**Visit note: survey drone for a hire fleet**

The customer rents survey equipment to quarries, farms and road builders. Hirers change weekly, and the drones get dropped into vans and landed badly. They want an electric fixed-wing survey drone that takes off and lands vertically. They would take 120 a year.

What they will print in the hire list:
- Take-off mass 6 kg, including 0.8 kg of payload.
- 1.5 hours per charge at 20 m/s, drawing 220 W in cruise.

What it must work with:
- Their pool of battery packs: 22.8 V, 14 Ah, 170 x 90 x 48 mm, 1.65 kg. One pack per flight.
- Their stabilised camera: 0.38 kg, 98 mm tall, 78 mm across as it pans, four M3 holes on a 28 mm square, 12 V and 12 W. It must see straight down and stay off the ground.

What the work demands:
- Vertical take-off with full payload at 1,000 m and 30 °C, with a fifth more thrust available than hover needs.
- Use from 0 to 40 °C.
- Span no more than 2 m. For transport, no piece may exceed 1,350 x 750 x 400 mm.
- One person sets it up in five minutes without tools.
- A wing from one aircraft must fit any other, because hirers mix them up.
- It must take a landing with 1 m/s of sideways drift without permanent bending.
- Propellers, landing gear and the outermost parts of the wing get broken. The depot wants each changed in ten minutes with hand tools.

Money: they compared us with dearer aircraft and walked away from those. We need a works cost near €5,000 without camera and battery, with tooling spread over the first year. They will accept a plain aircraft, but not one that waits weeks for a spare.

---

I start with the energy, because the hire list leaves no room there. One pack holds 22.8 V x 14 Ah = 319 Wh, and 1.5 hours at 220 W is 330 Wh before the aircraft has left the ground. I will miss that target and should say so early. The task is to lose as little as possible.

**Hovering and flying with one airframe**

I size the lift for 7 kg, since I doubt that a cheap structure will reach 6. Tilting rotors would save a cruise drive, about 300 g, but would put loaded pivots and flexing power leads into the hands of weekly hirers. I choose four fixed lift rotors and one pusher. The pusher leaves the nose free for the hatch and the airspeed probe.

A tail needs length. With one 800 mm behind the balance point and the front propellers ahead, the centre piece would pass 1,350 mm. A swept flying wing with tip fins needs no tail. The rotors sit at 420 mm ahead and behind, on booms 500 mm apart. With 368 mm propellers the centre piece is 2 x (420 + 184) = 1,208 mm long.

The wing has about 0.365 m² of area. At 7 kg and 20 m/s it needs a lift coefficient of 69 N / (245 Pa x 0.365 m²) = 0.77. At 1,000 m and 30 °C, in thinner air, it rises to 0.77 / 0.84 = 0.92. The wing's stall must still be worked out, then flown; too little margin would call for more wing or speed. A flying wing is also fussy about balance, so the pack lies well forward, its back 130 mm ahead of the rotors' centre. This puts the balance point 45 mm ahead of that centre, for an estimated static margin of 7%.

The front rotors carry 55%, so each needs 69 x 0.55 / 2 = 19 N. The chosen outrunner and 14.5 x 6.5 propeller should give 30 N at 0.54 N m on a sagging pack. The motor is rated at 0.45 N m lasting and 0.7 peak, and hover takes about 0.34. Air at 1,000 m and 30 °C has 0.84 of standard density, which leaves 25 N, or 1.3 times the need.

Rotor drag alone turns such a long aircraft slowly. I lean each motor 8 degrees outboard and pick its direction so that both effects add: 19 N x sin 8° x 0.42 m = 1.1 N m, against 0.34 from drag. It costs 1% of the lift.

**Where it comes apart**

A one-piece wing will not fit the van. I put the joints 300 mm from the middle, just outside the booms. Motors, legs and power leads then stay on the centre body, and only the elevon servo's three wires cross each joint, through a connector that mates as the panel slides home.

Each panel carries a 12 x 8 mm carbon joiner and a 6 mm rear pin. At 4 g a panel lifts 82 N, centred 291 mm outboard of the latch hole, which makes 24 N m. With that hole taken out, the joiner has about 97 mm³ of section modulus, so it sees some 250 MPa before the hole's stress concentration. I want a proof test of it, and of the thin-walled main spar that carries the load on inboard. A sprung plunger locks the joiner. The panel stops on the carbon spar's end, so the pin still finds its hole when the plastic shells have grown with heat. Sockets and joiners are bonded against one master joint, which is what makes wings interchangeable.

**Skins that €5,000 can buy**

Glass laminate at 0.4 mm weighs about 720 g/m². Formed ASA at 0.9 mm weighs 960. Laminate is the better aircraft, but it takes hours of hand work per set. Injection tools this large would swamp 120 aircraft. So the price decides: vacuum-formed ASA, 0.8 to 0.9 mm, split on the wing's chord plane so that it releases from simple moulds. The penalty is roughly a quarter of a kilogram per square metre.

A 0.8 mm edge is a poor glue joint, so printed nylon strips and frames lap the seams from inside. Nylon powder printing also makes the elevons, wing tips, fin cores and boom covers, which are hollow or closely curved and need no tools. The flat frame of the fuselage is laser-cut birch plywood, slotted together. The booms' loads go into the wing spars through milled 6061 saddles.

**Booms and legs**

Each boom is a 16 mm square carbon tube with a 1 mm wall. The worst lever is from a rear motor to the last saddle bolt: 30 N x 433 mm = 13 N m. Over about 215 mm³ at the drilled section, that is 60 MPa. A drifting landing asks more: 115 N at a rear foot bends the tube sideways with 115 N x 268 mm = 31 N m and twists it with 18, for which tube and saddle have yet to be calculated. Crush sleeves line the holes of the clamping bolts.

The covers carry none of the rotors' load. Each ASA bottom is fixed at one screw and slotted at four. Its far end is 449 mm from the fixed screw and grows 0.85 mm over 20 K, into a 1 mm gap at the end cap.

The legs should spring, then break cheaply. They are 4 mm 7075 plate, laser-cut, one part in four places. A side load of 115 N at the foot makes 16 N m at the top of the windows and about 370 MPa in the rails, below yield, with twist still to add. I estimate that a drift of 1.2 m/s on two feet takes them to yield.

**Control and cruise drive**

Cruise needs about 150 W at the pusher's shaft, or 0.24 N m at 6,000 rpm; the motor is rated at 0.5. It bolts to an aluminium cross on the firewall, and two plywood webs carry thrust and torque forward. The 356 mm propeller clears the ground by only 205 - 178 = 27 mm when a blade points down.

At 20 m/s and full travel an elevon needs about 0.08 N m. Its servo gives 0.35 lasting, through equal 14 mm arms.

**Hirers' hands and technicians' hands**

The hatch slides 5 mm aft to engage a tongue and two pins, and magnets keep it there. A foam pad presses the pack against a 12 mm stop, so every hirer gets the same balance. The camera hangs on four silicone dampers in an 88 mm well, 53 mm above the ground.

The distribution board is sized for all motors at peak, 4 x 35 + 45 = 185 A. The lift motors' power pairs run through grommets in the ribs, turn down over a rounded guard and follow the boom tubes to controllers near the motors. The pitot and static hoses stay in the nose.

In assembly, the plywood frame and spars go into the lower shell, then the upper shell closes it. Booms bolt on from below. The avionics deck slides in through the hatch, and the motor plugs are pushed home through a belly opening whose cover will not close on a loose plug. Cords laid through the ribs draw in the ready-made wing leads.

**Against the brief**

- Mass 6 kg with 0.8 kg payload: missed. I expect about 6.5 kg with the camera and 7 kg with full payload, mainly from ASA and printed nylon. Laminate would have to replace 1 / 0.24 = 4 m² of skin to save that kilogram, more than there is, so I must ask the customer whether the hire list may say 7 kg, which a finished aircraft must confirm on the scales.
- 1.5 hours: missed. Two minutes of hover at an estimated 950 W take 32 Wh, which leaves 1.3 hours to a flat pack, or one hour with a fifth in reserve. With that reserve, 1.5 hours would take a cruise on (255 - 32) / 1.5 = 149 W, so I must also ask whether the list may say one hour. At 220 W that leaves about a minute to spare, so cruise and hover power must be measured before it is printed.
- 220 W in cruise: estimated, to be tested.
- Thrust at 1,000 m and 30 °C: 1.3 against 1.2 by estimate, to be tested.
- 0 to 40 °C: the boom shells have room to grow; the whole aircraft is to be tested.
- Span: met, 1,800 mm.
- Transport: met once the lift propellers are strapped along the booms. The centre body is then 1,208 x 601 x 383 mm, even with the pusher propeller upright, and a panel about 730 x 460 x 305. Crosswise the propellers would span about 875 mm, so each needs its strap, which isn't in the model yet.
- Pack and camera: met on size, mounting and ground clearance. The camera tilts to 100 degrees, past straight down, and its 12 W come from a 12 V 3 A converter. I must ask the customer whether the packs have a QS8 plug and give 185 A.
- Five-minute set-up without tools: to be timed. The work is two latched panels, a pack with its two straps and plug, and the hatch.
- Interchangeable wings: to be tested across several aircraft.
- 1 m/s drift: 1.2 by estimate on two feet, to be tested. If one foot takes it all, that falls to 1.2 / √2 = 0.85, so this landing must be worked out and the leg's rails reshaped if it governs.
- Ten-minute repairs: missed for the wing tip, the rest to be timed. A lift propeller or leg takes two M3 screws, a fin three, the pusher propeller one nut. The wing tip under the fin is bonded, so if that breaks the whole panel is swapped. It must be screwed on instead, with its screws and spigot worked out for the fin's loads.
- €5,000: not costed, which must happen before moulds are ordered. Formed shells, tool-free printing, laser-cut frames and the repeated leg serve it.
- Spares without weeks of waiting: not shown. It takes suppliers' delivery times and a planned stock of propellers, legs, fins and panels.

Two other weak spots remain. The elevons have no mass balance and about 0.7 degrees of play, so flutter needs checking above cruise speed. I have the autopilot cap the airspeed well below the highest speed that proves free of it; if this leaves no room above cruise, the elevons need balance weights, which add mass. The pusher's low blade will suffer on rough ground unless it is parked level. Its controller can't tell where the blades stand, so a way to stop them level has still to be worked out.

The model that follows has no screwed wing tip, no straps for the lift propellers and no way to park the pusher level. It can't be released without all three, the other sums and tests left open above, the flutter test that sets the airspeed cap, and the customer's answers on mass, endurance and packs.

design.py (build123d, millimetres) builds the pieces and their assembly, and ends with product, the parts list, where each made piece names the folder of its shop programs. Its other words: bodies: what moves as one, the first standing still; joins: how the copies of a body hold; joints: a tree, each at 0 in the pose drawn; loops: pins that close a linkage; cables: drawn only; order: each copy with the way it comes from, and how far; show: about six seconds of the product at work; yearly: how many are made in a year; spec: the ratings, loads, sizes and flows of such a product; drives: what moves each axis; tools: tool points with their payload; balances: it walks, flies, swims or balances. Part 1 of 5:

FILE: design.py
"""Fixed-wing VTOL survey drone: a swept flying wing with four lift rotors on two booms and a pusher.

x runs along the span (+x is the aircraft's left), the nose points to -y, y = 0 lies midway between the rotors."""
import math
from bisect import bisect
from functools import cache

from build123d import *


# ---------------------------------------------------------------- fuselage
CHORD_Z = 174  # chord plane of the centre wing, and parting of the two centre shells
NOSE_Y, NOSE_Z, TAIL_Y = -416, 149, 205
FUSELAGE = [  # y, half width, top, keel
    (-400, 32, 172, 129), (-360, 57, 192, 115), (-290, 74, 214, 104), (-200, 83, 233, 96), (-120, 86, 246, 94),
    (-20, 83, 257, 97), (80, 69, 262, 118), (150, 54, 257, 143), (205, 41, 242, 161), (250, 31, 228, 164)]
TAIL_TIP = 245  # where the mould closes, behind the open tail
FULLNESS = {1: 2.2, -1: 2.4}  # of the sections above and below the parting; 2 is an ellipse
ROOT_BLEND = {1: 30, -1: 18}  # reach of the fillets between wing and fuselage
ROOT_Y = {1: -241, -1: -224}  # where the leading edge's fillet leaves the fuselage
BODY_WALL, BODY_DRAFT = 0.8, 3.5
HATCH_SLOPE, HATCH_LENGTH, HATCH_GAP = 12.3, 296, 0.5
BOND = 0.16  # line of methacrylate adhesive between two shells, and between a shell and its ribs
SEAM_LAP, STRIP_WALL = 10, 0.9  # printed joining strips lap each shell so far behind its rim
SEAM_STRIPS = {-1: (-100, -3, 280), 1: (0, -77, 240)}  # front and rear: the y, and the first and last x, from which their sections slant out to the rim
STRIP_SLANT = 30

# ---------------------------------------------------------------- wing
SEAM_X, SEAM_GAP = 300, 0.4
SEAM_LE, SEAM_TE = -122, 97
LE_SWEEP, TE_SWEEP, TE_SWEEP_INNER, DIHEDRAL = 22.3, 16.4, 12.5, 1.5
THICKNESS, CAMBER, REFLEX_AT = 0.12, 0.018, 0.85  # reflexed section; the camber runs out toward the tip as washout
TE_RADIUS = 0.7  # of the mould's trailing edge
SKIN_WALL, SKIN_START, SKIN_END, FIN_STATION = 0.9, 0.8, 560, 584  # stations of the outer panel count from the seam

# ---------------------------------------------------------------- tip fins
FIN_CANT, FIN_WALL, FIN_THICKNESS = 2.9, 0.8, 0.065
FIN = [(-58, 197, 282), (0, 110, 290), (245, 200, 334)]  # height over the wing tip, leading edge, trailing edge
TIP_FILLET, TIP_SPIGOT, TIP_WALL = 20, 7, 1.2
FIN_SCREWS, FIN_CORE, FIN_HOLE = ((140, -3), (168, 9), (200, -3)), 6.6, 8.4  # a triangle, which takes the fin's bending
FIN_LANDS, FIN_WEB, FIN_RIB = (5.5, 10, 2.5), 1.5, 120  # the core laps the shells at leading edge, trailing edge and ends; its webs; height of its rib

# ---------------------------------------------------------------- booms
BOOM_X, BOOM_Z, ROTOR_Y, ROTOR_CANT = 250, 157, 420, 8
BOOM = [(0, 22, 24), (125, 22, 24), (165, 18, 18), (230, 18, 16.5), (330, 18.5, 15.5), (385, 22, 15), (420, 23, 15)]  # y, half width, height over the parting
BOOM_DEPTH, BOOM_FULLNESS, BOOM_WALL = 16.5, 3, 0.8
CAP_LENGTH, CAP_WALL, CAP_LIP, CAP_PLAY = 54, 1.0, 5, 0.7
SHELL_GROWTH = 1  # room for the shells to grow against the carbon tube, at each cap
SHELL_SCREWS, SHELL_FIXED, SHELL_SLOT = (-350, -145, 30, 145, 350), 30, (6, 3.4)  # the bottom shell comes off
SHELL_POST, SHELL_NUT = (12, 1.2, 3.5), (5.5, 2.4)  # a post's length, its flanks' wall and height; the M3 nut in it
HARNESS_TIES, HARNESS_X, TIE = (-165, 0, 70, 165), 12, (4.8, 1)
GUARD_LONG, GUARD_WALL, GUARD_RADIUS, FAIRING_END = 38, 1.2, 2, 70  # the leads' guard on the saddle; where the fairing's flange ends
SPINE_BLEND, WING_GAP = 5, 1  # the boom's crown runs on over the wing
BOOM_SLOT, BOLT_ACCESS = (40, 6), 8
BOOM_COVER_BOLT, BOOM_COVER_TABS, BOOM_COVER_TILT = 232, (262, 345), 7  # each cover hangs on one bolt and is free to grow; it is tilted to come off
TUBE, TUBE_Z, TUBE_END, TUBE_PLAY = 16, 153, 398, 0.2  # square carbon tube
PAD_D, PAD_TOP, PAD_THICK, PAD_NOTCH = 35, 21, 4, 36.6  # motor seat; heights count from the tube's axis
SEAT_HALF, SEAT_NOSE, SEAT_TAIL, SEAT_BOLTS = 10, -33, 47, (29, 42)
SEAT_TOP, SEAT_FOOT, LUG_FOOT, POST_TOP, POSTS, BRIDGE = 12, 0, 3.5, 15.5, (-20, 22), 12.5
SEAT_SPINE, SEAT_CORNER, CHANNEL_START = 8, 6, 16  # the web that carries the pad; the mill's radius beside it and at the end of the tube's channel
LEAD_SLOT, LEAD_SLOT_START, SHAFT_HOLE, SHAFT_ROOM, CAP_THREAD = 10, 11, 12, 2.5, 6
CAP_SIDE_SCREW, CAP_TOP_SCREW = (-24, 7, 19.4), (-28, 15.6)  # y, z, seat across; y, seat above
LEG_Y, LEG_SCREWS, LEG_THICK, LEG_HEAD, LEG_STANDOFF = 199, 40, 4, 173, 18.6
LEG = [(-27, LEG_HEAD), (28, LEG_HEAD), (28, 150), (65, 0), (48, 0), (-31, 154)]  # along the boom from LEG_Y, height
LEG_RAILS, LEG_WINDOWS, LEG_SLOT = (4, 8), ((87, 143), (27, 77), (6, 19)), (30, 16)  # the rails widen from foot to head, as the bending moment grows
BRACKET_LENGTH, BRACKET_WALL, BRACKET_POST, BRACKET_LIP, BRACKET_LOW = 50, 1.5, 10, 4, -4
LEG_NOTCH = (15.2, 11.6)  # in the boom shells: from the middle, long

# ---------------------------------------------------------------- drives
MOTOR_D, MOTOR_PCD, MOTOR_BASE = 42, 25, 7  # 4 x M3 on a 25 mm circle
STATOR_D, STATOR_AT, TEETH, MAGNETS = 35, 10, 12, 14
LIFT_STACK, LIFT_HEIGHT, LIFT_BEARING = 15, 34, (5, 11, 5)  # bearings 685ZZ
PUSHER_STACK, PUSHER_HEIGHT = 25, 44
LIFT_PROP, LIFT_PITCH, LIFT_HUB, PROP_SCREWS, PROP_PLATE = 368, 165, 5, 12, 2  # 4 mm pilot, 2 x M3 at 12 mm
LIFT_BLADE = [(8, 15), (20, 19), (37, 37), (70, 33), (110, 27), (150, 20), (LIFT_PROP / 2, 15)]  # radius, chord
PROP_PARKED = (1, 0, -5, -3)  # each propeller's angle to its boom
PUSHER_Z, PUSHER_PROP, PUSHER_PITCH, PUSHER_HUB, PUSHER_NECK = 205, 356, 254, 12, 16
PUSHER_BLADE = [(8, 14), (22, 16), (45, 24), (80, 28), (120, 23), (155, 15), (PUSHER_PROP / 2, 6)]
FIREWALL_Y, MOUNT_SCREWS, MOUNT_THICK = 148, (24, 14), 3
LIFT_ESC, LIFT_ESC_Y = (16, 45, 8), 315
PUSHER_ESC, PUSHER_ESC_Y, PUSHER_ESC_Z = (30, 60, 12), -6, 142  # on the right keel wall, beside the camera well
MR60, SERVO_PLUG, PHASE_PITCH = (21, 8.2, 10, 7, 12), (10.4, 4.4, 15, 9, 5), 6  # three poles in line: wide, high, socket's length, mating depth, plug's grip

# ---------------------------------------------------------------- spars and ribs
SPAR_Z, SPAR_D, FRONT_SPAR_Y, MAIN_SPAR_Y, FRONT_SPAR_END = 177, 14, -110, -25, 262
JOINER_BORE = 8
JOINER_D, JOINER, PIN_D, PIN_Y, PIN_Z, PIN, SOCKET_D = 12, (170, 400), 6, 30, 175, (236, 365), 8
PANEL_SPAR_D, PANEL_SPAR_Y, PANEL_SPAR_SWEEP, PANEL_SPAR_LENGTH = 10, -8, 16.3, 592
PLY, THIN_PLY, THICK_PLY, SLOT_PLAY = 3, 2, 6, 0.2
ROOT_RIB_X, BOOM_RIB_X, JOINT_RIB_X = 113, 231, 297.9
SPAR_END = 300.6  # the main spar's end stops the panel, so the latch finds its hole at any temperature
PANEL_RIBS, PANEL_RIB_THICK = (2.5, 60, 96), (PLY, THIN_PLY, THICK_PLY)
INNER_WEBS, OUTER_WEBS, WEB_WALL, WEB_FLANGE = (0.21, 0.38, 0.58), (0.21, 0.58), 0.9, 5  # the printed frames' spar webs, as shares of the chord
FRAME_JOINT, FRAME_RIB, SERVO_BAY = 250, 1, 7.6
INNER_RIBS, OUTER_RIBS = (165, FRAME_JOINT - (FRAME_RIB + BOND) / 2), (FRAME_JOINT + (FRAME_RIB + BOND) / 2, 362, 455)
CABLE_WAY, GROMMET_LIP = (-68, 176, 46, 13), 1.5  # y, z, long, high
WING_PLUG, WING_PLUG_Y, PLUG_X = (16, 8), -70, SEAM_X + 0.5
PLUG_EARS, PLUG_SCREWS, PLUG_SINK, PLUG_SEAT = (30, 1.1), 23, 3.6, (38, 14, 1.2)  # each half is screwed in from the joint's face, its ears sunk in the rib
SADDLE_WIDE, SADDLE_LONG, SADDLE_RING, SADDLE_FOOT, SADDLE_BAR, SADDLE_BOLTS, SADDLE_DOWEL = TUBE, 32, 17.4, 5.5, 2, 24, (3, 10)
SLEEVE = (5, TUBE - 1, 3.2)  # keeps a bolt from crushing the boom's tube
LATCH_THREAD, LATCH_DEPTH = 6, 3  # the pin stands so deep in the joiner; its stroke is 3.5
LATCH_X, LATCH_WIDE, LATCH_FOOT, LATCH_PIN, LATCH_HOLE = 283, 12, 13.2, 3, (15, 20, 1.6)
BOOM_WINDOWS = [(238.5, 261.5, -127.5, -60), (238.5, 269, -98, -7.5)]  # in the lower shell, for saddles and cables

# ---------------------------------------------------------------- elevons
HINGE_STATION, HINGE_CHORD, ELEVON_LENGTH, ELEVON_TRAVEL = 190, 0.76, 368, 25
ELEVON_WALL, ELEVON_GAP, ELEVON_CUT, HINGE_WIRE = 0.85, 1, -3.5, 2
HINGE_SPAR, HINGE_CHEEK, HINGE_PLAY = (-13, -7.2), 3, 0.25
BUSH, BUSH_PLAY, BUSH_SEAT = (3.5, 3), 0.04, 3.65  # bronze bushes, bonded in with the wire through them: the elevon has 0.7 degrees of play
WIRE_ENDS, WIRE_CHAMFER = (-6, 408.5), 0.5  # from a blind eye to the fin, which keeps it in
HORN_X, ARM_LENGTH, ARM_THICK = 120, 14, 2
SERVO, SERVO_AT, SERVO_AXIS, SERVO_SCREWS = (30, 30, 10), (100, -87), -79, ((-12, 12), (12, -12))
COVER, COVER_X, COVER_Z, COVER_THICK, COVER_SCREWS, COVER_GAP = (58, 38), 104, -9, 1.5, 48, 0.6
CLEVIS, CLEVIS_WIDE, PUSHROD = 18, 6, 55
CLEVIS_PIN, CLIP = (2, 7.6, 3.5, 0.8), (1.5, 4, 0.4)  # shank, its length, head; the groove, outside and thickness of a DIN 6799 clip

# ---------------------------------------------------------------- inside the fuselage
KEEL_X, KEEL_FRONT, DECK_Z = 51, -262, 187
KEEL_TOP, KEEL_SHOULDER, BEARER = 199, (12, 26), 24  # the walls rise a diameter over both spars; their shoulders beyond the spars; the deck's bearers, long
TRAY_Z, TRAY_NOSE, TRAY_TABS, TAB = 121, 40, (-224, -146), 20
TRAY_WINDOWS = ((-272, 56, 26), (-212, 72, 40), (-149, 72, 32))  # y, wide, long
BATTERY, STRAPS, STRAP = (90, 170, 48), (-246, -178), (20, 1.2)
BATTERY_BACK = -130  # puts the balance point at y = -45, 7% of the mean chord ahead of the neutral point
BATTERY_PAD, PAD_SQUEEZED, BATTERY_TILT = (84, 20, 10), 7, 4.5  # foam behind the pack, which may be 2 longer or shorter; the pack's nose is lifted over the stop
BATTERY_STOP, STOP_TABS, BATTERY_LEADS = (70, 12), (40, 12), 13  # ahead of the pack: wide, high; its tabs; the leads leave the pack's top so far behind its nose
TAIL_WEB_X, TAIL_WEB, TAIL_TABS, FIREWALL_TAB = 39, (166, 210), ((177, 10), (200, 10)), (188, 20)  # two webs carry the firewall; height and width of their tabs
BELLY, BELLY_Y, BELLY_LIP, BELLY_FLANGE, BELLY_FRAME, BELLY_SCREWS = (86, 60), -77, 4, 6, 1.5, 51  # a cover under the distribution board's outlets
HANDLE_END, HANDLE_WALL, HANDLE_MOUTH, HANDLE_STEM, HANDLE_RING = 105, 1.2, 9, (8, 3.5), (19, 13)  # the motor plugs' handles end so far under the board, just over that cover
STOP_TOP, REAR_BULKHEAD_Y, NOSE_BULKHEAD_Y = 158, 107, -333
FLOOR_Z, FLOOR, FLOOR_TABS = 164, (-38, 48), (0, 36)
POD_Y, POD_HOLE, POD_DAMPERS, POD_SCREWS, POD_PLATE, BALL_D, BALL_Z = 5, 88, 52, 28, 3, 64, 85
DAMPER, DAMPER_WALL, DAMPER_THREAD, POD_PAN, POD_TILT = (14, 10), 1.2, 3.6, 150, (-20, 100)
DECK_FRONT, DECK_HALF, RAIL_LONG, DECK_SCREWS, DECK_TONGUES = -150, KEEL_X - 0.5, 12, 91, 52
DECK_WINDOWS = ((-124, 36, 24), (-31, 56, 24), (24, 58, 72), (84, 64, 30))  # y, wide, long
POWER_BOARD, POWER_BOARD_Y, POWER_THICK, BOARD_THICK, SHORT_POST = (84, 120), -90, 2, 1.6, 8
POWER_BOARD_HOLES, POWER_HOLES_Y, OUTLET_WINDOW = (74, 72), 10, (76, 52, -78)  # the window in the deck: wide, long, y
XT60, XT60_UPRIGHT, QS8 = (15.6, 8.2, 9, 7.5, 16), (15.6, 8.2, 15.5, 7.5, 16, 7.2, 4.5), (38, 16, 24, 14, 22, 20, 6.3)  # wide, high, pins to mouth, mating depth, plug's grip, pitch, pin hole
POWER_IN, LIFT_OUTS, PUSHER_OUT, OUT_X = -38, (1, 26), 28, 30  # the sockets' pins on that board; the outlets hang under it
AVIONICS, AVIONICS_Y, AVIONICS_FEET, AVIONICS_FOOT = (60, 72, 24), 26, (76, 56), 3
AVIONICS_PORTS, PORT_Z, AVIONICS_COAX, COAX_Z, GNSS_PORT_X = (-14, 0, 14), 19, (-22, -12, 22), 8, 5
SERVICE_PORT_X, SERVICE_X, SERVICE_SOCKET = 12, 29, (14, 16, 7)  # the autopilot's USB port, and its socket on the deck's front edge
SHELF, SHELF_Y, SHELF_HOLES, LONG_POST, GNSS = (96, 34), 88, (86, 20), 15, (34, 10)
GNSS_LOOP, GNSS_BEND, GNSS_INLET = 26, 8, 35  # a receiver's lead arches up, so the avionics unit floats on its dampers: height, bend, and its inlet's angle aft of inboard
BOARD_PLUGS = {"boom": (35.5, -47), "servo": (36, -55), "airspeed": (25.5, -55), "arming": (25, -47), "pusher": (-25, -47),  # under the hatch; boom and servo are mirrored on the right
               "avionics power": (-14, 48), "avionics signals": (14, 48), "camera": (29, 55)}  # these stay on the deck
ANTENNA, LINK_ANTENNA, LINK_ANTENNA_AT, MOBILE_ANTENNA_Z, GNSS_X = (10, 50, 1), (10, 40, 1), (61, 140), 156.5, 22
LEAD_CLIP, LEAD_CLIPS, NOSE_WAY = (10, 2.4), ((-168, 171), (-248, 140)), (42, 144, 26, 14)  # the nose's leads run outside the keel walls: a clip's base and axis, its y and z; their way in the nose bulkhead
AIR_BOARD, AIR_BOARD_Z, AIR_BOARD_HOLES, AIR_SENSOR_X, AIR_PLUG_X = (46, 26), 141, 37, 6, -9
SILL_TOP, SILL_FRONT, SILL_WIDE, SILL_BRIDGE = -1.5, 32, 11, 26
GASKET, GASKET_FREE, GASKET_WIDE = 2, 3, 5  # squeezed, as cut, wide
MAGNET, HATCH_MAGNETS, HATCH_PINS, PIN_LUG, FORMER_WIDE = (10, 3), (21, 48.5), (45, 15.5), 4.5, 9
HATCH_SLIDE, TONGUE_Y, TONGUE_WIDE, TONGUE_REACH = 5, 49.7, 14, 4.5  # the hatch is pressed down and slid aft: its tongue goes under the sill, its pins into the arch
AIR_INLETS = (18, -282, 36, 8)  # x, y, long, wide
BUTTON_Y, BUTTON_D, BUTTON_HIGH = -160, 7, 11  # arming button in the belly

# ---------------------------------------------------------------- pitot tube
PITOT_Z, PITOT_D, PITOT_PROUD, PITOT_SHANK, PITOT_SHANK_LONG = 143.5, 8, 44, 6, 20
PITOT_BORE, PITOT_BARB_END = 3, 35  # the probe takes the total pressure only
STATIC_Y, STATIC_Z, STATIC_HOLE = -374, 147, 1.5  # a flush port in each cheek, where the air passes at flight speed
HOSE, BARB = 4, 3.2  # silicone hose 4 x 2.5


# ================================================================ curves and moulded surfaces
ON_FLOOR, HANGING = (Align.CENTER, Align.CENTER, Align.MIN), (Align.CENTER, Align.CENTER, Align.MAX)


def tan(degrees):
    return math.tan(math.radians(degrees))


def sin(degrees):
    return math.sin(math.radians(degrees))


def cos(degrees):
    return math.cos(math.radians(degrees))


def batten(xs, ys):
    """A fair curve through the points, which never overshoots them."""
    steps = [b - a for a, b in zip(xs, xs[1:])]
    rates = [(b - a) / h for a, b, h in zip(ys, ys[1:], steps)]
    slopes = [rates[0], *(3 * (g + h) / ((2 * h + g) / p + (h + 2 * g) / q) if p * q > 0 else 0 for p, q, g, h in zip(rates, rates[1:], steps, steps[1:])), rates[-1]]

    def at(x):
        k = min(max(bisect(xs, x) - 1, 0), len(steps) - 1)
        t = min(max((x - xs[k]) / steps[k], 0), 1)
        return (1 - t) ** 2 * ((1 + 2 * t) * ys[k] + t * steps[k] * slopes[k]) + t * t * ((3 - 2 * t) * ys[k + 1] + (t - 1) * steps[k] * slopes[k + 1])
    return at


def blend(a, b, reach):
    """The smaller of two values, filleted where they are within reach of each other."""
    return min(a, b) - max(reach - abs(a - b), 0) ** 3 / (6 * reach * reach)


def crossing(f, inside, outside):
    """Where f turns from negative to positive."""
    while abs(outside - inside) > 0.0005:
        middle = (inside + outside) / 2
        inside, outside = (middle, outside) if f(middle) < 0 else (inside, middle)
    return (inside + outside) / 2


def crowded(a, b, count):
    """Stations from a to b, crowded toward both ends."""
    return [a + (b - a) * (1 - cos(180 * k / (count - 1))) / 2 for k in range(count)]


def spline(points):
    points = [Vector(p) for p in points]
    return Edge.make_spline(points, [points[1] - points[0], points[-1] - points[-2]], parameters=list(range(len(points))), scale=False)


def band(one, other):
    """The closed outline between two runs of points."""
    return Wire([spline(one), Edge.make_line(one[-1], other[-1]), spline(other[::-1]), Edge.make_line(other[0], one[0])])


def fair(sections, start=None):
    """A solid through many sections, lofted five at a time."""
    faces = [face for k in range(0, len(sections) - 1, 4) for face in Shell.make_loft(sections[k : k + 5]).faces()]
    return Solid(Shell([*faces, start or Face(sections[0]), Face(sections[-1])]))


def over(mould, row, wall, flat=None):
    """A row of a mould's points, from rim to rim, moved out by the wall; mould(x, y, z) is negative inside. flat: the axis along which they stay."""
    moved = []
    for k, (x, y, z) in enumerate(row):
        way = [mould(x + a, y + b, z + c) - mould(x - a, y - b, z - c) for a, b, c in ((0.05, 0, 0), (0, 0.05, 0), (0, 0, 0.05))]
        if flat is not None:
            way[flat] = 0
        if k in (0, len(row) - 1):
            way[2] = 0
        moved.append(Vector(x, y, z) + Vector(way).normalized() * wall)
    return moved


def shell(mould, rows, wall, axis, nose=False):
    """A skin of even wall over a mould, whose rows follow each other along the axis (0: x, 1: y); nose: it closes at the first row."""
    outer = [over(mould, row, wall, axis if k in (0, len(rows) - 1) else None) for k, row in enumerate(rows)]
    if not nose:
        return fair([band(*pair) for pair in zip(rows, outer)])
    outer[0] = over(mould, rows[0], wall)
    tip = Face.make_surface_from_curves(spline(rows[0]), spline(outer[0]))
    return fair([band(*pair) for pair in zip(rows, outer)], tip)


def sliced(mould, middle, reach, rim, count, side=1):
    """Points (along, z) of a section mould(along, z), from rim to rim over that side."""
    ends = [crossing(lambda u: mould(u, rim), middle, middle + way * reach) for way in (-1, 1)]
    return [(u, crossing(lambda z: mould(u, z), rim, 40 * side) if 0 < k < count - 1 else rim) for k, u in enumerate(crowded(*ends, count))]


def outline(*runs):
    """A face bounded by runs of points: curves through the runs, straight lines between them."""
    edges = []
    for run, following in zip(runs, (*runs[1:], runs[0])):
        if len(run) > 1:
            edges.append(Edge.make_spline([Vector(p) for p in run]) if len(run) > 2 else Edge.make_line(*run))
        edges.append(Edge.make_line(run[-1], following[0]))
    face = Face(Wire(edges))
    return face if face.normal_at().Z > 0 else -face


def block(x0, x1, y0, y1, z0, z1, on=Plane.XY):
    return Solid.make_box(x1 - x0, y1 - y0, z1 - z0, Plane((x0, y0, z0))).moved(Location(on))


def rod(d, start, end):
    way = Vector(end) - Vector(start)
    return Solid.make_cylinder(d / 2, way.length, Plane(start, z_dir=way))


# ---------------------------------------------------------------- wing section
def wing_edges(x):
    """Leading and trailing edge at x from the middle."""
    out = x - SEAM_X
    return SEAM_LE + out * tan(LE_SWEEP), SEAM_TE + out * tan(TE_SWEEP if out > 0 else TE_SWEEP_INNER)


def foil(y, z, lead, trail, thickness, camber, wall):
    """How far a point lies outside an aerofoil's mould, which is one wall under its outside; z counts from the chord."""
    lead, trail, k = lead + wall, trail - wall - TE_RADIUS, 2.6 * (thickness * (trail - lead) / 2 - wall)
    u = min((y - lead) / (trail - lead), 1)
    v = max(u, 0)
    off = math.hypot(z - 9.6 * camber * (trail - lead) * v * (1 - v) * (REFLEX_AT - v), max(y - trail, 0))
    square = (k * k * (1 - v) ** 2 + TE_RADIUS**2) * u  # of the half thickness
    nose = k * k * (1 - v) * (1 - 3 * v) / (trail - lead) / 2
    return (off * off - square) / (math.hypot(off, nose) + math.sqrt(max(square, 0) + nose * nose))


def wing_mould(x, y, z, wall):
    return foil(y, z, *wing_edges(x), THICKNESS, CAMBER * min(1, 1 - (x - SEAM_X) / FIN_STATION), wall)


def panel_mould(x, y, z):
    return wing_mould(SEAM_X + x, y, z, SKIN_WALL)


def panel_height(x, y, side, out=0.0):
    """z of the outer panel's mould on that side, or of the surface that lies so far outside it."""
    return crossing(lambda z: panel_mould(x, y, z) - out, 1, 30 * side)


def panel_row(x, side, rim=BOND / 2):
    return [(x, y, z) for y, z in sliced(lambda y, z: panel_mould(x, y, z), sum(wing_edges(SEAM_X + x)) / 2, 130, rim * side, 27, side)]


def panel_rows(side):
    return [panel_row(SKIN_START + (SKIN_END - SKIN_START) * k / 4, side) for k in range(5)]


def panel_section(x, out, swell=0.0):
    """The whole section at x, so far outside the mould; swell lifts its top into a fillet."""
    lead, trail = wing_edges(SEAM_X + x)
    halves = [sliced(lambda y, z: wing_mould(SEAM_X + x, y, z, SKIN_WALL - out), (lead + trail) / 2, 130, 0.05 * side, 21, side) for side in (1, -1)]
    high = max(z for y, z in halves[0])
    return band([(x, y, z + swell * z / high) for y, z in halves[0]], [(x, y, z) for y, z in halves[1]])


def fin_row(height, lead, trail, out=0.0, rim=BOND / 2, lean=0.0):
    """Half the fin's mould at a height, or the surface so far outside it; lean drafts an end wall."""
    def mould(x, y, z):
        return foil(x, z, lead, trail, FIN_THICKNESS, 0, FIN_WALL)
    row = [(x, height, z) for x, z in sliced(lambda x, z: mould(x, 0, z), (lead + trail) / 2, 110, rim, 23)]
    return [Vector(p.X, p.Y + lean * p.Z, p.Z) for p in over(mould, row, out)]


def fin_half(out, rim=BOND / 2):
    """A solid half fin, so far outside the mould, down to the rim."""
    sections = []
    for (height, lead, trail), end in zip(FIN, (1, 0, -1)):
        row = fin_row(height + end * (FIN_WALL - out), lead, trail, out, lean=end * tan(10))
        feet = [Vector(p.X + way * (BOND / 2 - rim) / 4, p.Y + end * tan(10) * (rim - p.Z), rim) for p, way in ((row[-1], 1), (row[0], -1))] if rim < BOND / 2 else []
        sections.append(Wire([spline(row), *Wire.make_polygon([row[-1], *feet, row[0]], close=False).edges()]))
    return Solid.make_loft(sections, ruled=True)


# ---------------------------------------------------------------- fuselage and centre wing
RISE = [math.sqrt(row[0] - NOSE_Y) for row in FUSELAGE]  # the nose grows as a parabola
KNEE_Y = NOSE_Y + (CHORD_Z - NOSE_Z) / tan(HATCH_SLOPE)  # where the hatch's plane meets the parting


def hatch_z(y):
    return NOSE_Z + (y - NOSE_Y) * tan(HATCH_SLOPE)


def waist_z(y):
    """The fuselage's widest line, which droops toward the nose."""
    return blend(CHORD_Z, hatch_z(y), 10)


def fuselage_line(sizes):
    """One column of the fuselage's rows, less the wall, over the nose's parabola."""
    line = batten([0, *RISE], [0, *(size - BODY_WALL for size in sizes)])
    return lambda s: line(max(s, 1)) / max(s, 1)


HALF_WIDTH = fuselage_line([row[1] for row in FUSELAGE])
HEIGHT = {1: fuselage_line([row[2] - waist_z(row[0]) for row in FUSELAGE]), -1: fuselage_line([waist_z(row[0]) - row[3] for row in FUSELAGE])}
BOOM_HALF, BOOM_CROWN = (batten([row[0] for row in BOOM], [row[k] for row in BOOM]) for k in (1, 2))


def boom_mould(x, y, z, side):
    """About the boom's own axis."""
    half, high = BOOM_HALF(abs(y)) - BOOM_WALL, (BOOM_CROWN(abs(y)) if side > 0 else BOOM_DEPTH) - BOOM_WALL
    up = z * side
    full = (abs(x / half) ** BOOM_FULLNESS + (max(up, 0) / high) ** BOOM_FULLNESS) ** (1 / BOOM_FULLNESS)
    return (full - 1) * half + tan(BODY_DRAFT) * up * abs(x) / half


def centre_mould(x, y, z, side):
    """How far a point lies outside the mould of the upper (1) or lower (-1) centre shell."""
    x, behind, n = abs(x), y - NOSE_Y - BODY_WALL, FULLNESS[side]
    s, up = math.sqrt(max(behind, 0)), (z - waist_z(y)) * side
    ring = ((x / HALF_WIDTH(s)) ** n + (max(up, 0) / HEIGHT[side](s)) ** n) ** (1 / n)
    behind *= 1 - (max(y - TAIL_Y, 0) / (TAIL_TIP - TAIL_Y)) ** 3
    pod = (ring * ring - behind) / ((ring + s) * ring / max(math.hypot(x, max(up, 0)), 1e-6) + 1) + tan(BODY_DRAFT) * up / (1 + max(up, 0) / 10)
    wing = wing_mould(x, y, max((z - CHORD_Z) * side, 0) * side, BODY_WALL)
    if side > 0 and abs(x - BOOM_X) < 40:
        lead, trail = wing_edges(x)
        plan = max(lead + BODY_WALL - y, y - trail + BODY_WALL) + tan(3 * BODY_DRAFT) * (z - CHORD_Z) + SPINE_BLEND / 6
        wing = blend(wing, -blend(-boom_mould(x - BOOM_X, 0, z - BOOM_Z, 1), -plan, 4), SPINE_BLEND)
    return blend(pod, wing, ROOT_BLEND[side] * min(1, x / 40 + 0.01))


def body_mould(x, y, z):
    return centre_mould(x, y, z, 1 if z > waist_z(y) else -1)


def rim_z(y, side):
    """The lower shell's rim follows the hatch down to the nose; the upper shell is trimmed to the hatch afterwards."""
    return CHORD_Z + BOND / 2 if side > 0 else min(CHORD_Z, hatch_z(y)) - BOND / 2


def centre_row(x, side, count=45):
    """The mould's section at x, from rim to rim."""
    front, back = (crossing(lambda y: centre_mould(x, y, rim_z(y, side), side), -30, far) for far in (NOSE_Y - 20, TAIL_TIP + 20))
    ys = [front + (back - front) * (1 - cos(t - 10 * sin(2 * t))) / 2 for t in (180 * k / (count - 1) for k in range(count))]
    return [(x, y, crossing(lambda z: centre_mould(x, y, z, side), rim_z(y, side), CHORD_Z + 110 * side) if 0 < k < count - 1 else rim_z(y, side)) for k, y in enumerate(ys)]


@cache
def centre_rows(side, count=52):
    """Sections from seam to seam, closer together where the shape changes fast; one lies on the rim's knee, one where it turns into the wing."""
    xs = [(SEAM_X - SEAM_GAP) * k / 200 for k in range(201)]
    rough = [centre_row(x, side, 7) for x in xs]
    steps = [math.hypot(xs[1] * (1 + 1.5 * (side > 0) * math.exp(-((x - BOOM_X) / 32) ** 2)), max(math.hypot(0.6 * (p[1] - q[1]), p[2] - q[2]) for p, q in zip(a, b))) for x, a, b in zip(xs, rough, rough[1:])]
    steps = [sum(near := steps[max(k - 2, 0) : k + 3]) / len(near) for k in range(len(steps))]
    run = [sum(steps[:k]) for k in range(len(xs))]
    station = batten(run, xs)
    joints = [0, *(crossing(lambda s: centre_mould(station(s), y, rim_z(y, side), side), 0, run[100]) for y in (KNEE_Y, ROOT_Y[side])), run[-1]]
    half = [centre_row(station(a + (b - a) * k / n), side) for a, b in zip(joints, joints[1:]) for n in [4 * math.ceil(count * (b - a) / run[-1] / 4)] for k in range(n)] + [centre_row(xs[-1], side)]
    return [[(-x, y, z) for x, y, z in row] for row in half[:0:-1]] + half


@cache
def centre_skin(side):
    return shell(lambda x, y, z: centre_mould(x, y, z, side), centre_rows(side), BODY_WALL, 0)


def hatch_mould(x, y, z):
    """In the hatch's own frame."""
    return centre_mould(x, NOSE_Y + y * cos(HATCH_SLOPE) - z * sin(HATCH_SLOPE), NOSE_Z + y * sin(HATCH_SLOPE) + z * cos(HATCH_SLOPE), 1)


@cache
def hatch_rows(count=25):
    rim = HATCH_GAP - BOND / 2
    tip = crossing(lambda y: hatch_mould(0, y, rim), 20, -5)
    ys = [tip + (HATCH_LENGTH - tip) * (0.01 + 0.99 * k / (count - 1)) ** 2 for k in range(count)]
    return [[(x, y, z) for x, z in sliced(lambda x, z: hatch_mould(x, y, z), 0, 82, rim, 25)] for y in ys]


def boom_row(y, side):
    return [(x, y, z) for x, z in sliced(lambda x, z: boom_mould(x, y, z, side), 0, 40, side * BOND / 2, 17, side)]


@cache
def boom_rows(side):
    half = [0, 60, 95, 112, 125, 135, 145, 155, 165, 180, 196, 213, 230, 255, 280, 305, 330, 352, 375, 397, ROTOR_Y - SHELL_GROWTH]
    return [boom_row(y, side) for y in [-y for y in half[:0:-1]] + half]


def under_wing(x, y, gap):
    """The height of a surface that lies so far under the wing."""
    return CHORD_Z + crossing(lambda z: wing_mould(x, y, z, BODY_WALL) - BODY_WALL - gap, 0, -30)


def frame_edge(a, b, centre, start, stop, inset=BOND, on=Plane.XY, count=25):
    """The edge of a plate that stands in the fuselage between a and b along the y of a plane: points (x, z) round a centre height."""
    (ox, oy, oz), (_, yy, yz), (_, zy, zz) = on.origin, on.y_dir, on.z_dir

    def outside(x, z):
        return max(body_mould(x, oy + y * yy + z * zy, oz + y * yz + z * zz) for y in (a, b)) + inset
    turns = [start + (stop - start) * k / (count - 1) for k in range(count)]
    reach = [crossing(lambda r: outside(r * cos(t), centre + r * sin(t)), 0, 110) for t in turns]
    return [(r * cos(t), centre + r * sin(t)) for r, t in zip(reach, turns)]


def sill_edge(front, back, low, high, inset):
    """One side of a plate that lies in the hatch's plane, between two heights over it."""
    def outside(x, y):
        return max(body_mould(x, NOSE_Y + y * cos(HATCH_SLOPE) - z * sin(HATCH_SLOPE), NOSE_Z + y * sin(HATCH_SLOPE) + z * cos(HATCH_SLOPE)) for z in (low, high)) + BOND
    return [(crossing(lambda x: outside(x, y), 0, 95) - inset, y) for y in (front + (back - front) * (k / 16) ** 1.4 for k in range(17))]


def horseshoe(front, back, low, high, wide, bridge, inset=0.0):
    """A U-shaped plate round the hatch's opening."""
    outer, inner = sill_edge(front, back, low, high, inset), sill_edge(front + bridge, back, low, high, inset + wide)
    return outline(outer, inner[::-1], [(-x, y) for x, y in inner], [(-x, y) for x, y in outer[::-1]])


def rib_face(mould, x, thick, middle, front=None, back=None):
    """A rib's outline (y, z) that clears the skins on both of its faces; mould(x, y, z) counts z from the chord."""
    def outside(y, z):
        return max(mould(x + way * thick / 2, y, z) for way in (-1, 1)) + BOND
    nose = front or crossing(lambda y: max(outside(y, 2), outside(y, -2)), middle, middle - 200)
    tail = back or crossing(lambda y: max(outside(y, 2), outside(y, -2)), middle, middle + 200)
    ys = [nose + (tail - nose) * (k / 19) ** 1.8 for k in range(20)]
    return outline(*([(y, crossing(lambda z: outside(y, z), 0, 40 * side)) for y in ys[::side]] for side in (1, -1)))


def lap(mould, rim, inward, inset):
    """Points across a seam, so far inside the mould: from the upper shell round the rim to the lower one."""
    start = rim + inward * crossing(lambda s: mould(*(rim + inward * s)) + inset, 6, -1)

    def on_shell(share, side):
        def at(turn):
            return start + (inward * cos(turn) + Vector(0, 0, side * sin(turn))) * share * (SEAM_LAP - inset)
        return at(crossing(lambda turn: mould(*at(turn)) + inset, 0, 110))
    shares = (0.1, 0.28, 0.58, 1)
    return [*(on_shell(share, 1) for share in shares[::-1]), start, *(on_shell(share, -1) for share in shares)]


def strip_section(mould, inside, inward, hollow):
    """A joining strip where the rim is met from a point inside: a channel in a leading edge, a wedge in a trailing edge."""
    rim = inside - inward * crossing(lambda s: mould(*(inside - inward * s)), 0, 300)
    outer = lap(mould, rim, inward, BOND)
    return band(outer, lap(mould, rim, inward, BOND + STRIP_WALL) if hollow else [p + inward * 1.5 * STRIP_WALL for p in (outer[0], outer[-1])])


# ================================================================ frames
HATCH = Plane((0, NOSE_Y, NOSE_Z), x_dir=(1, 0, 0), z_dir=(0, -sin(HATCH_SLOPE), cos(HATCH_SLOPE)))
PANEL = Plane((SEAM_X, 0, CHORD_Z), x_dir=(cos(DIHEDRAL), 0, sin(DIHEDRAL)), z_dir=(-sin(DIHEDRAL), 0, cos(DIHEDRAL)))
HINGE_SWEEP = math.degrees(math.atan((1 - HINGE_CHORD) * tan(LE_SWEEP) + HINGE_CHORD * tan(TE_SWEEP)))
HINGE_Y = sum(share * y for share, y in zip((1 - HINGE_CHORD, HINGE_CHORD), wing_edges(SEAM_X + HINGE_STATION)))
HINGE = Plane((HINGE_STATION, HINGE_Y, 0), x_dir=(cos(HINGE_SWEEP), sin(HINGE_SWEEP), 0), z_dir=(0, 0, 1))  # in the panel
FIN_PLANE = Plane((FIN_STATION, 0, 0), x_dir=(0, 1, 0), z_dir=(cos(FIN_CANT + DIHEDRAL), 0, -sin(FIN_CANT + DIHEDRAL)))  # in the panel
PANEL_SPAR = Plane((0, PANEL_SPAR_Y, 0.5), x_dir=(0, 0, 1), z_dir=(cos(PANEL_SPAR_SWEEP), sin(PANEL_SPAR_SWEEP), 0))  # in the panel
TUBE_TOP = TUBE_Z + TUBE / 2


def hinge_height(x, y, side, out=-BOND):
    """panel_height at a place that is given along and behind the hinge line."""
    at = HINGE.from_local_coords((x, y, 0))
    return panel_height(at.X, at.Y, side, out)


def elevon_chord(x):
    """From the hinge line to the trailing edge."""
    def behind(y):
        at = HINGE.from_local_coords((x, y, 0))
        return at.Y - wing_edges(SEAM_X + at.X)[1]
    return crossing(behind, 0, 100)


# ================================================================ centre body
HORN_TIPS = KNEE_Y + 6  # where the upper shell runs out beside the hatch


def hatch_room(low, length):
    return block(-110, 110, -30, length, low, 150, HATCH)


def make_upper_shell():
    with BuildPart() as part:
        add(centre_skin(1))
        add(block(-100, 100, TAIL_Y, 300, 100, 300), mode=Mode.SUBTRACT)  # the tail is open
        add(block(-100, 100, -500, HORN_TIPS, 100, 300), mode=Mode.SUBTRACT)
        add(hatch_room(-BOND / 2, HATCH_LENGTH + HATCH_GAP), mode=Mode.SUBTRACT)
    return part.part


def static_port(side):
    """Its place on the lower shell's mould, and the way out."""
    at = Vector(side * crossing(lambda x: centre_mould(x, STATIC_Y, STATIC_Z, -1), 0, 90), STATIC_Y, STATIC_Z)
    return at, over(lambda x, y, z: centre_mould(x, y, z, -1), [at] * 3, 1)[1] - at


def make_lower_shell():
    x, y, long, wide = AIR_INLETS
    with BuildPart() as part:
        add(centre_skin(-1))
        add(block(-100, 100, TAIL_Y, 300, 100, 300), mode=Mode.SUBTRACT)
        with BuildSketch():  # camera well, belly opening, arming button, cooling inlets, saddle windows and latch holes
            with Locations((0, BELLY_Y)):
                RectangleRounded(*BELLY, 8)
            with Locations((0, POD_Y)):
                Circle(POD_HOLE / 2)
            with Locations((0, BUTTON_Y)):
                Circle(BUTTON_D / 2 + 0.25)
            with Locations((x, y), (-x, y)):
                SlotOverall(long, wide, rotation=90)
            for side in (1, -1):
                for x0, x1, y0, y1 in BOOM_WINDOWS:
                    with Locations((side * (x0 + x1) / 2, (y0 + y1) / 2)):
                        RectangleRounded(x1 - x0, y1 - y0, 3)
                with Locations((side * LATCH_X, MAIN_SPAR_Y)):
                    RectangleRounded(*LATCH_HOLE)
        extrude(amount=CHORD_Z + 5, mode=Mode.SUBTRACT)
        add(rod(PITOT_SHANK + 0.5, (0, NOSE_Y - 5, PITOT_Z), (0, NOSE_Y + 10, PITOT_Z)), mode=Mode.SUBTRACT)
        add([rod(STATIC_HOLE, at - outward * 3, at + outward * 3) for at, outward in map(static_port, (1, -1))], mode=Mode.SUBTRACT)
    return part.part


def make_hatch():
    with BuildPart() as part:
        add(shell(hatch_mould, hatch_rows(), BODY_WALL, 1, nose=True))
    return part.part


def belly_z(x, y, out):
    return crossing(lambda z: centre_mould(x, y, z, -1) - out, CHORD_Z, 60)


def belly_plate(inner, outer, beyond):
    """A plate between two surfaces outside the lower shell's mould, which reaches so far beyond the belly's opening."""
    xs, ys = ([middle + (size / 2 + BELLY_FLANGE + 2) * k / 4 for k in range(-4, 5)] for middle, size in zip((0, BELLY_Y), BELLY))
    plan = Pos(0, BELLY_Y) * RectangleRounded(BELLY[0] + 2 * beyond, BELLY[1] + 2 * beyond, 8 + beyond)
    return Solid.make_loft([band(*([(x, y, belly_z(x, y, out)) for x in xs] for out in (inner, outer))) for y in ys[::2]]) & Solid.extrude(plan.face(), (0, 0, CHORD_Z))


BELLY_SEATS = [(0, y, belly_z(0, y, BODY_WALL) + 0.15) for y in (BELLY_Y - BELLY_SCREWS / 2, BELLY_Y + BELLY_SCREWS / 2)]


def make_belly_frame():
    """Bonded inside the lower shell; the cover is screwed onto its lip"""
    plate, opening = belly_plate(-BOND - BELLY_FRAME, -BOND, BELLY_FLANGE), Pos(0, BELLY_Y) * RectangleRounded(BELLY[0] - 2 * BELLY_LIP, BELLY[1] - 2 * BELLY_LIP, 8 - BELLY_LIP)
    with BuildPart() as part:
        add(plate)
        with BuildSketch():
            add(opening)
            with Locations(*[at[:2] for at in BELLY_SEATS]):
                Circle(3.5, mode=Mode.SUBTRACT)
        extrude(amount=CHORD_Z, mode=Mode.SUBTRACT)
        for x, y, z in BELLY_SEATS:
            add(rod(6, (x, y, z + 2), (x, y, z + 7.5)))
            add(rod(1.8, (x, y, z), (x, y, z + 8)), mode=Mode.SUBTRACT)
    return part.part


def make_belly_cover():
    """Lies flush in the belly, under the motors' plugs"""
    plate = belly_plate(-BOND, BODY_WALL, -HATCH_GAP)
    with BuildPart() as part:
        add(plate)
        for x, y, z in BELLY_SEATS:
            add([rod(2.6, (x, y, z), (x, y, z + 3)), rod(4.8, (x, y, z), (x, y, z - 2))], mode=Mode.SUBTRACT)
    return part.part


@cache
def seam_strip(end):
    """Bonded into the lower shell's rim; it guides the upper shell home and laps the seam"""
    def mould(x, y, z):
        if end > 0 and x > BOOM_X - 40:  # the rear strip runs straight on under the boom's crown
            return wing_mould(x, y, z - CHORD_Z, BODY_WALL)
        return max(centre_mould(x, y, z, side) for side in (1, -1)) + BOND * math.exp(-((x - 80) / 20) ** 2)  # more adhesive in the root's fillet
    y, first, last = SEAM_STRIPS[end]
    inward = Vector(-sin(STRIP_SLANT), -end * cos(STRIP_SLANT))
    with BuildPart() as part:
        add(fair([strip_section(mould, Vector(first + (last - first) * k / 64, y, CHORD_Z), inward, hollow=end < 0) for k in range(65)]))
    return part.part


def make_left_front_strip():
    return seam_strip(-1)


def make_left_rear_strip():
    return seam_strip(1)


def make_right_front_strip():
    return handed(seam_strip(-1))


def make_right_rear_strip():
    return handed(seam_strip(1))


# ================================================================ outer panels
def handed(shape):
    """The right-hand piece of a left-hand one."""
    with BuildPart() as part:
        add(shape.mirror(Plane.YZ))
    return part.part


@cache
def wing_skin(side):
    with BuildPart() as part:
        add(shell(panel_mould, panel_rows(side), SKIN_WALL, 0))
        with BuildSketch(HINGE):
            with Locations((-ELEVON_GAP, ELEVON_CUT)):
                RectangleRounded(ELEVON_LENGTH + 2 * ELEVON_GAP, 90, 1.5, align=Align.MIN)
            if side < 0:  # for the servo cover
                with Locations((COVER_X, SERVO_AT[1])):
                    RectangleRounded(COVER[0] + 2 * COVER_GAP, COVER[1] + 2 * COVER_GAP, 4 + COVER_GAP)
        extrude(amount=30, both=True, mode=Mode.SUBTRACT)
    return part.part


def make_left_top_skin():
    return wing_skin(1)


def make_left_bottom_skin():
    return wing_skin(-1)


def make_right_top_skin():
    return handed(wing_skin(1))


def make_right_bottom_skin():
    return handed(wing_skin(-1))


@cache
def make_fin_shell_a():
    """Outer half of the left fin and inner half of the right one: x aft, y up."""
    with BuildPart() as part:
        add(fin_half(FIN_WALL))
        add(fin_half(0, rim=-0.3), mode=Mode.SUBTRACT)
        with BuildSketch():
            with Locations(*FIN_SCREWS):
                Circle(FIN_HOLE / 2)
        extrude(amount=10, mode=Mode.SUBTRACT)
    return part.part


def make_fin_shell_b():
    return handed(make_fin_shell_a())


def make_fin_core():
    """A frame that fills the fin's rim all round, with two spars, a rib and three bosses"""
    lead_land, trail_land, end_land = FIN_LANDS
    (foot, *_), (_, root_lead, root_trail), (top, top_lead, top_trail) = FIN

    def on_chord(height, share):
        lead, trail = (a + (b - a) * height / top for a, b in ((root_lead, top_lead), (root_trail, top_trail)))
        return lead + share * (trail - lead), height
    front, upper, rear = FIN_SCREWS
    webs = [(upper, on_chord(top, 0.35), FIN_WEB), (rear, on_chord(FIN_RIB, 0.62), FIN_WEB), (on_chord(FIN_RIB, 0), on_chord(FIN_RIB, 1), FIN_WEB), (rear, (FIN[0][1] + 30, foot), FIN_WEB),
            ((root_lead, 0), front, FIN_WEB), (rear, (root_trail, 0), FIN_WEB), (front, upper, 4), (upper, rear, 4)]
    half = fin_half(-BOND, rim=0)
    with BuildPart() as part:
        add([half, half.mirror(Plane.XY)])
        with BuildSketch():
            Polygon(*((lead + lead_land, height) for height, lead, trail in FIN[::-1]), *((trail - trail_land, height) for height, lead, trail in FIN), align=None)
            with Locations((200, (foot + top) / 2)):
                Rectangle(400, top - foot - 2 * (FIN_WALL + end_land), mode=Mode.INTERSECT)
            for start, end, wide in webs:
                SlotCenterPoint((Vector(start) + Vector(end)) / 2, end, wide, mode=Mode.SUBTRACT)
            with Locations(*FIN_SCREWS):
                Circle(5.7, mode=Mode.SUBTRACT)
        extrude(amount=8, both=True, mode=Mode.SUBTRACT)
        with Locations(*FIN_SCREWS):
            Cylinder(1.7, 20, mode=Mode.SUBTRACT)
            with Locations((0, 0, FIN_CORE / 2 + 2), (0, 0, -FIN_CORE / 2 - 2)):
                Cylinder(FIN_HOLE / 2, 4, mode=Mode.SUBTRACT)
    return part.part

@cache
def make_left_wing_tip():
    """Closes the panel, takes the spar's end and sweeps up into the fin."""
    start, end = SKIN_END + BOND + 0.1, FIN_STATION - 0.6

    def flare(first, last, out, lift):
        return fair([panel_section(x, out, lift * (max(x - start, 0) / (end - start)) ** 3) for x in (first + (last - first) * k / 4 for k in range(5))])

    def fin(out):
        return fin_half(FIN_WALL + out, rim=-1).mirror(Plane.XY).moved(Location(FIN_PLANE))
    webs = [block(500, 600, y - 1, y + 1, -20, 40) for y, height in FIN_SCREWS]  # tie the fin's bosses to both walls and the spigot
    with BuildPart() as part:
        add(flare(start, end, SKIN_WALL, TIP_FILLET))
        add(Solid.make_loft([panel_section(x, -BOND) for x in (SKIN_END - TIP_SPIGOT, SKIN_END + 2)]))
        add(flare(SKIN_END - TIP_SPIGOT - 1, end - 2.5, -TIP_WALL - BOND, TIP_FILLET * 0.8) - fin(0.4 + TIP_WALL) - block(500, 600, wing_edges(SEAM_X + SKIN_END)[1] - 45, 400, -20, 40) - webs, mode=Mode.SUBTRACT)
        add(rod(PANEL_SPAR_D + 2.8, *(PANEL_SPAR.from_local_coords((0, 0, z)) for z in (PANEL_SPAR_LENGTH - 9, PANEL_SPAR_LENGTH + 12))))
        add(fin(0.4), mode=Mode.SUBTRACT)
        add([rod(FIN_HOLE - 1, *(FIN_PLANE.from_local_coords((*at, -z)) for z in (FIN_CORE / 2, FIN_CORE / 2 + 8))) for at in FIN_SCREWS])
        add(rod(PANEL_SPAR_D + 0.3, *(PANEL_SPAR.from_local_coords((0, 0, z)) for z in (500, PANEL_SPAR_LENGTH + 1.5))), mode=Mode.SUBTRACT)
        add(rod(HINGE_WIRE + 0.6, *(HINGE.from_local_coords((x, 0, 0)) for x in (ELEVON_LENGTH, WIRE_ENDS[1]))), mode=Mode.SUBTRACT)
        add(block(WIRE_ENDS[1] - 8, WIRE_ENDS[1] + 10, -5, 5, -2.3, 2.3, HINGE), mode=Mode.SUBTRACT)  # pliers draw the hinge wire here once the fin is off
        for at in FIN_SCREWS:  # for knurled M3 heat-set inserts
            add(rod(4, *(FIN_PLANE.from_local_coords((*at, -z)) for z in (0, FIN_CORE / 2 + 7))), mode=Mode.SUBTRACT)
    return part.part


def make_right_wing_tip():
    return handed(make_left_wing_tip())


# ---------------------------------------------------------------- printed frames under the skins
def chord_y(x, share):
    lead, trail = wing_edges(SEAM_X + x)
    return lead + share * (trail - lead)


def spar_y(x):
    return PANEL_SPAR_Y + x * tan(PANEL_SPAR_SWEEP)


def web_section(x, share):
    """An I whose flanges are bonded to both skins."""
    def flange(side):
        corners = ((-WEB_WALL, WEB_WALL), (-WEB_FLANGE, WEB_WALL), (-WEB_FLANGE, 0), (WEB_FLANGE, 0), (WEB_FLANGE, WEB_WALL), (WEB_WALL, WEB_WALL))
        return [(x, y, panel_height(x, y, side, -BOND) - side * under) for wide, under in corners for y in [chord_y(x, share) + side * wide / 2]]
    return Wire.make_polygon(flange(1) + flange(-1))


def wing_frame(strip_start, web_start, end, shares, ribs):
    """A joining strip in the leading edge, spar webs and ribs. Nylon grows with heat much as the skins do, so the frame slides on the carbon spar."""
    with BuildPart() as part:
        add(Solid.make_loft([strip_section(panel_mould, Vector(x, spar_y(x), 0), Vector(0, 1, 0), hollow=True) for x in (strip_start, (strip_start + end) / 2, end)]))
        for share in shares:
            web = Solid.make_loft([web_section(x, share) for x in (web_start, end)], ruled=True)
            for low, high in zip((web_start, *ribs), (*ribs, end)):
                count = int((high - low) / 22)
                for x in (low + (high - low) * (k + 0.5) / count for k in range(count)):
                    top, bottom = (panel_height(x, chord_y(x, share), side) for side in (1, -1))
                    web -= rod(0.55 * (top - bottom), *((x, chord_y(x, share) + way * 8, (top + bottom) / 2) for way in (-1, 1)))
            add(web)
        for x in ribs:
            back = chord_y(x, 1) - 6 if x < HINGE_STATION else HINGE_Y + (x - 1 - HINGE_STATION) * tan(HINGE_SWEEP) + HINGE_SPAR[0] / cos(HINGE_SWEEP) - BOND
            with BuildSketch(Plane.YZ.offset(x)):
                add(rib_face(lambda *at: panel_mould(*at) + BOND, x, FRAME_RIB, spar_y(x), back=back))
                for share in (0.125, 0.295):
                    y = chord_y(x, share)
                    top, bottom = (panel_height(x, y, side) for side in (1, -1))
                    with Locations((y, (top + bottom) / 2)):
                        SlotOverall(0.1 * (chord_y(x, 1) - chord_y(x, 0)), 0.5 * (top - bottom), mode=Mode.SUBTRACT)
            extrude(amount=FRAME_RIB / 2, both=True)
            add(rod(PANEL_SPAR_D + 2.6, *((at, spar_y(at), PANEL_SPAR.origin.Z) for at in (x - 5, x + 5))) & block(max(x - 2.5, web_start), min(x + 2.5, end), -100, 300, -20, 20))
        add(rod(PANEL_SPAR_D + 0.3, *(PANEL_SPAR.from_local_coords((0, 0, z)) for z in (0, PANEL_SPAR_LENGTH))), mode=Mode.SUBTRACT)
    return part.part


@cache
def make_left_inner_frame():
    start, webs = (PANEL_RIBS[k] + PANEL_RIB_THICK[k] / 2 + BOND for k in (0, 2))
    with BuildPart() as part:
        add(wing_frame(start, webs, FRAME_JOINT - BOND / 2, INNER_WEBS, INNER_RIBS))
        add(Solid.make_loft([strip_section(panel_mould, Vector(x, spar_y(x), 0), Vector(0, -1, 0), hollow=False) for x in (start, INNER_RIBS[0] + 2)]))  # in the trailing edge
    return part.part


@cache
def make_left_outer_frame():
    start, end = FRAME_JOINT + BOND / 2, SKIN_END - TIP_SPIGOT - BOND
    with BuildPart() as part:
        add(wing_frame(start, start, end, OUTER_WEBS, OUTER_RIBS))
        with BuildSketch(Plane.XY.offset(SERVO_BAY)):  # over the servo only the top of the front web runs on
            Polygon(*((x, chord_y(x, OUTER_WEBS[0]) + way * 6) for x, way in ((start + 3, -1), (OUTER_RIBS[1] - 3, -1), (OUTER_RIBS[1] - 3, 1), (start + 3, 1))), align=None)
        extrude(amount=-20, mode=Mode.SUBTRACT)
    return part.part


def make_right_inner_frame():
    return handed(make_left_inner_frame())


def make_right_outer_frame():
    return handed(make_left_outer_frame())


# ---------------------------------------------------------------- elevon and its drive, in the hinge's frame
def elevon_section(x, wall=0.0):
    """Round nose about the hinge line, straight flanks, a thin round trailing edge."""
    nose = min(hinge_height(x, 0, 1, SKIN_WALL), -hinge_height(x, 0, -1, SKIN_WALL)) - 0.1
    tail, long = 1.0, elevon_chord(x) - 1.0
    lean = (nose - tail) / long
    if wall:
        nose, long, tail = nose - wall, long - (wall + 0.5 - tail) / lean, 0.5
    rise = math.sqrt(1 - lean * lean)
    a, b, c, d = ((x, y + r * lean, side * r * rise) for y, r, side in ((0, nose, -1), (0, nose, 1), (long, tail, 1), (long, tail, -1)))
    return Wire([Edge.make_three_point_arc(a, (x, -nose, 0), b), Edge.make_line(b, c), Edge.make_three_point_arc(c, (x, long + tail, 0), d), Edge.make_line(d, a)])


KNUCKLE, KNUCKLE_SLOT = 4, 4.8
ELEVON_BUSHES = ((0, -1), ((ELEVON_LENGTH - KNUCKLE_SLOT) / 2, 1), (ELEVON_LENGTH, 1))  # the mouth of each seat, and the way it faces
SPAR_BUSHES = ((-ELEVON_GAP / 2, 1), ((ELEVON_LENGTH + KNUCKLE) / 2, 1), (ELEVON_LENGTH + ELEVON_GAP / 2 + HINGE_CHEEK, 1))


def bush_seats(bushes):
    return [rod(BUSH_SEAT, (x + way * 0.1, 0, 0), (x - way * BUSH[1], 0, 0)) for x, way in bushes]


@cache
def make_left_elevon():
    middle = ELEVON_LENGTH / 2
    with BuildPart() as part:
        add(Solid.make_loft([elevon_section(x) for x in (0, ELEVON_LENGTH)]))
        with BuildSketch(Plane.YZ.offset(HORN_X)) as horn:
            with Locations((0, -ARM_LENGTH)):
                Circle(3)
            Polygon((3.5, -3), (-2.5, -ARM_LENGTH + 1.6), (1.6, -ARM_LENGTH - 2.5), (20, -2.5), align=None)
            with Locations((0, -ARM_LENGTH)):
                Circle(BUSH_SEAT / 2, mode=Mode.SUBTRACT)
        extrude(horn.sketch, ARM_THICK / 2, both=True)
        for cell in ((6, HORN_X - 1.5), (HORN_X + 1.5, middle - 6.5), (middle + 5.5, ELEVON_LENGTH - 4)):
            add(Solid.make_loft([elevon_section(x, ELEVON_WALL) for x in cell]), mode=Mode.SUBTRACT)
            add(Solid.make_cone(3.2, 1, 2.2, Plane((cell[0] + 0.01, 0, 0), z_dir=(-1, 0, 0))), mode=Mode.SUBTRACT)  # leads the wire in
        add(block(middle - KNUCKLE_SLOT / 2, middle + KNUCKLE_SLOT / 2, -10, 4, -10, 10), mode=Mode.SUBTRACT)  # for the middle knuckle
        add(bush_seats(ELEVON_BUSHES), mode=Mode.SUBTRACT)
        add(rod(HINGE_WIRE + HINGE_PLAY, (-1, 0, 0), (ELEVON_LENGTH + 1, 0, 0)), mode=Mode.SUBTRACT)
        add(rod(4, (-1, 8, 0), (ELEVON_LENGTH + 1, 8, 0)), mode=Mode.SUBTRACT)  # drains it
    return part.part


def make_right_elevon():
    return handed(make_left_elevon())


def hinge_slice(x, ys, out=-BOND):
    return Wire.make_polygon([(x, y, hinge_height(x, y, side, out)) for side in (1, -1) for y in ys[::side]])


@cache
def make_left_hinge_spar():
    """A channel that closes the skins ahead of the elevon, with two cheeks and a knuckle for the hinge wire."""
    front, back = HINGE_SPAR
    ends = (-ELEVON_GAP / 2 - HINGE_CHEEK, ELEVON_LENGTH + ELEVON_GAP / 2 + HINGE_CHEEK)
    stations = [ends[0] + (ends[1] - ends[0]) * k / 2 for k in range(3)]
    with BuildPart() as part:
        add(Solid.make_loft([hinge_slice(x, (front, back)) for x in stations], ruled=True))
        add(Solid.make_loft([hinge_slice(x, (front - 1, back - 1.2), -BOND - 1) for x in (ends[0] + HINGE_CHEEK, stations[1], ends[1] - HINGE_CHEEK)], ruled=True), mode=Mode.SUBTRACT)
        for x, way in zip(ends, (1, -1)):
            add(Solid.make_loft([hinge_slice(at, (back - 0.6, 4, 15, elevon_chord(x) - 14), -BOND - 0.05) for at in (x + 0.05 * way, x + way * HINGE_CHEEK)]))
        with BuildSketch(Plane.YZ.offset(ELEVON_LENGTH / 2)):
            Circle(3.1)
            Rectangle(-back + 0.6, 2.6, align=(Align.MAX, Align.CENTER))
        extrude(amount=KNUCKLE / 2, both=True)
        add(rod(6, (WIRE_ENDS[0] - 1.4, 0, 0), (ends[0] + 1, 0, 0)))
        add(rod(HINGE_WIRE + HINGE_PLAY, (WIRE_ENDS[0] - 0.2, 0, 0), (ends[1] + 1, 0, 0)), mode=Mode.SUBTRACT)
        add(bush_seats(SPAR_BUSHES), mode=Mode.SUBTRACT)
    return part.part


def make_right_hinge_spar():
    return handed(make_left_hinge_spar())


def make_hinge_wire():
    with BuildPart() as part:
        Cylinder(HINGE_WIRE / 2, WIRE_ENDS[1] - WIRE_ENDS[0], align=ON_FLOOR)
        chamfer(part.edges().filter_by(GeomType.CIRCLE), WIRE_CHAMFER)
    return part.part


COVER_TOP = COVER_Z + COVER_THICK
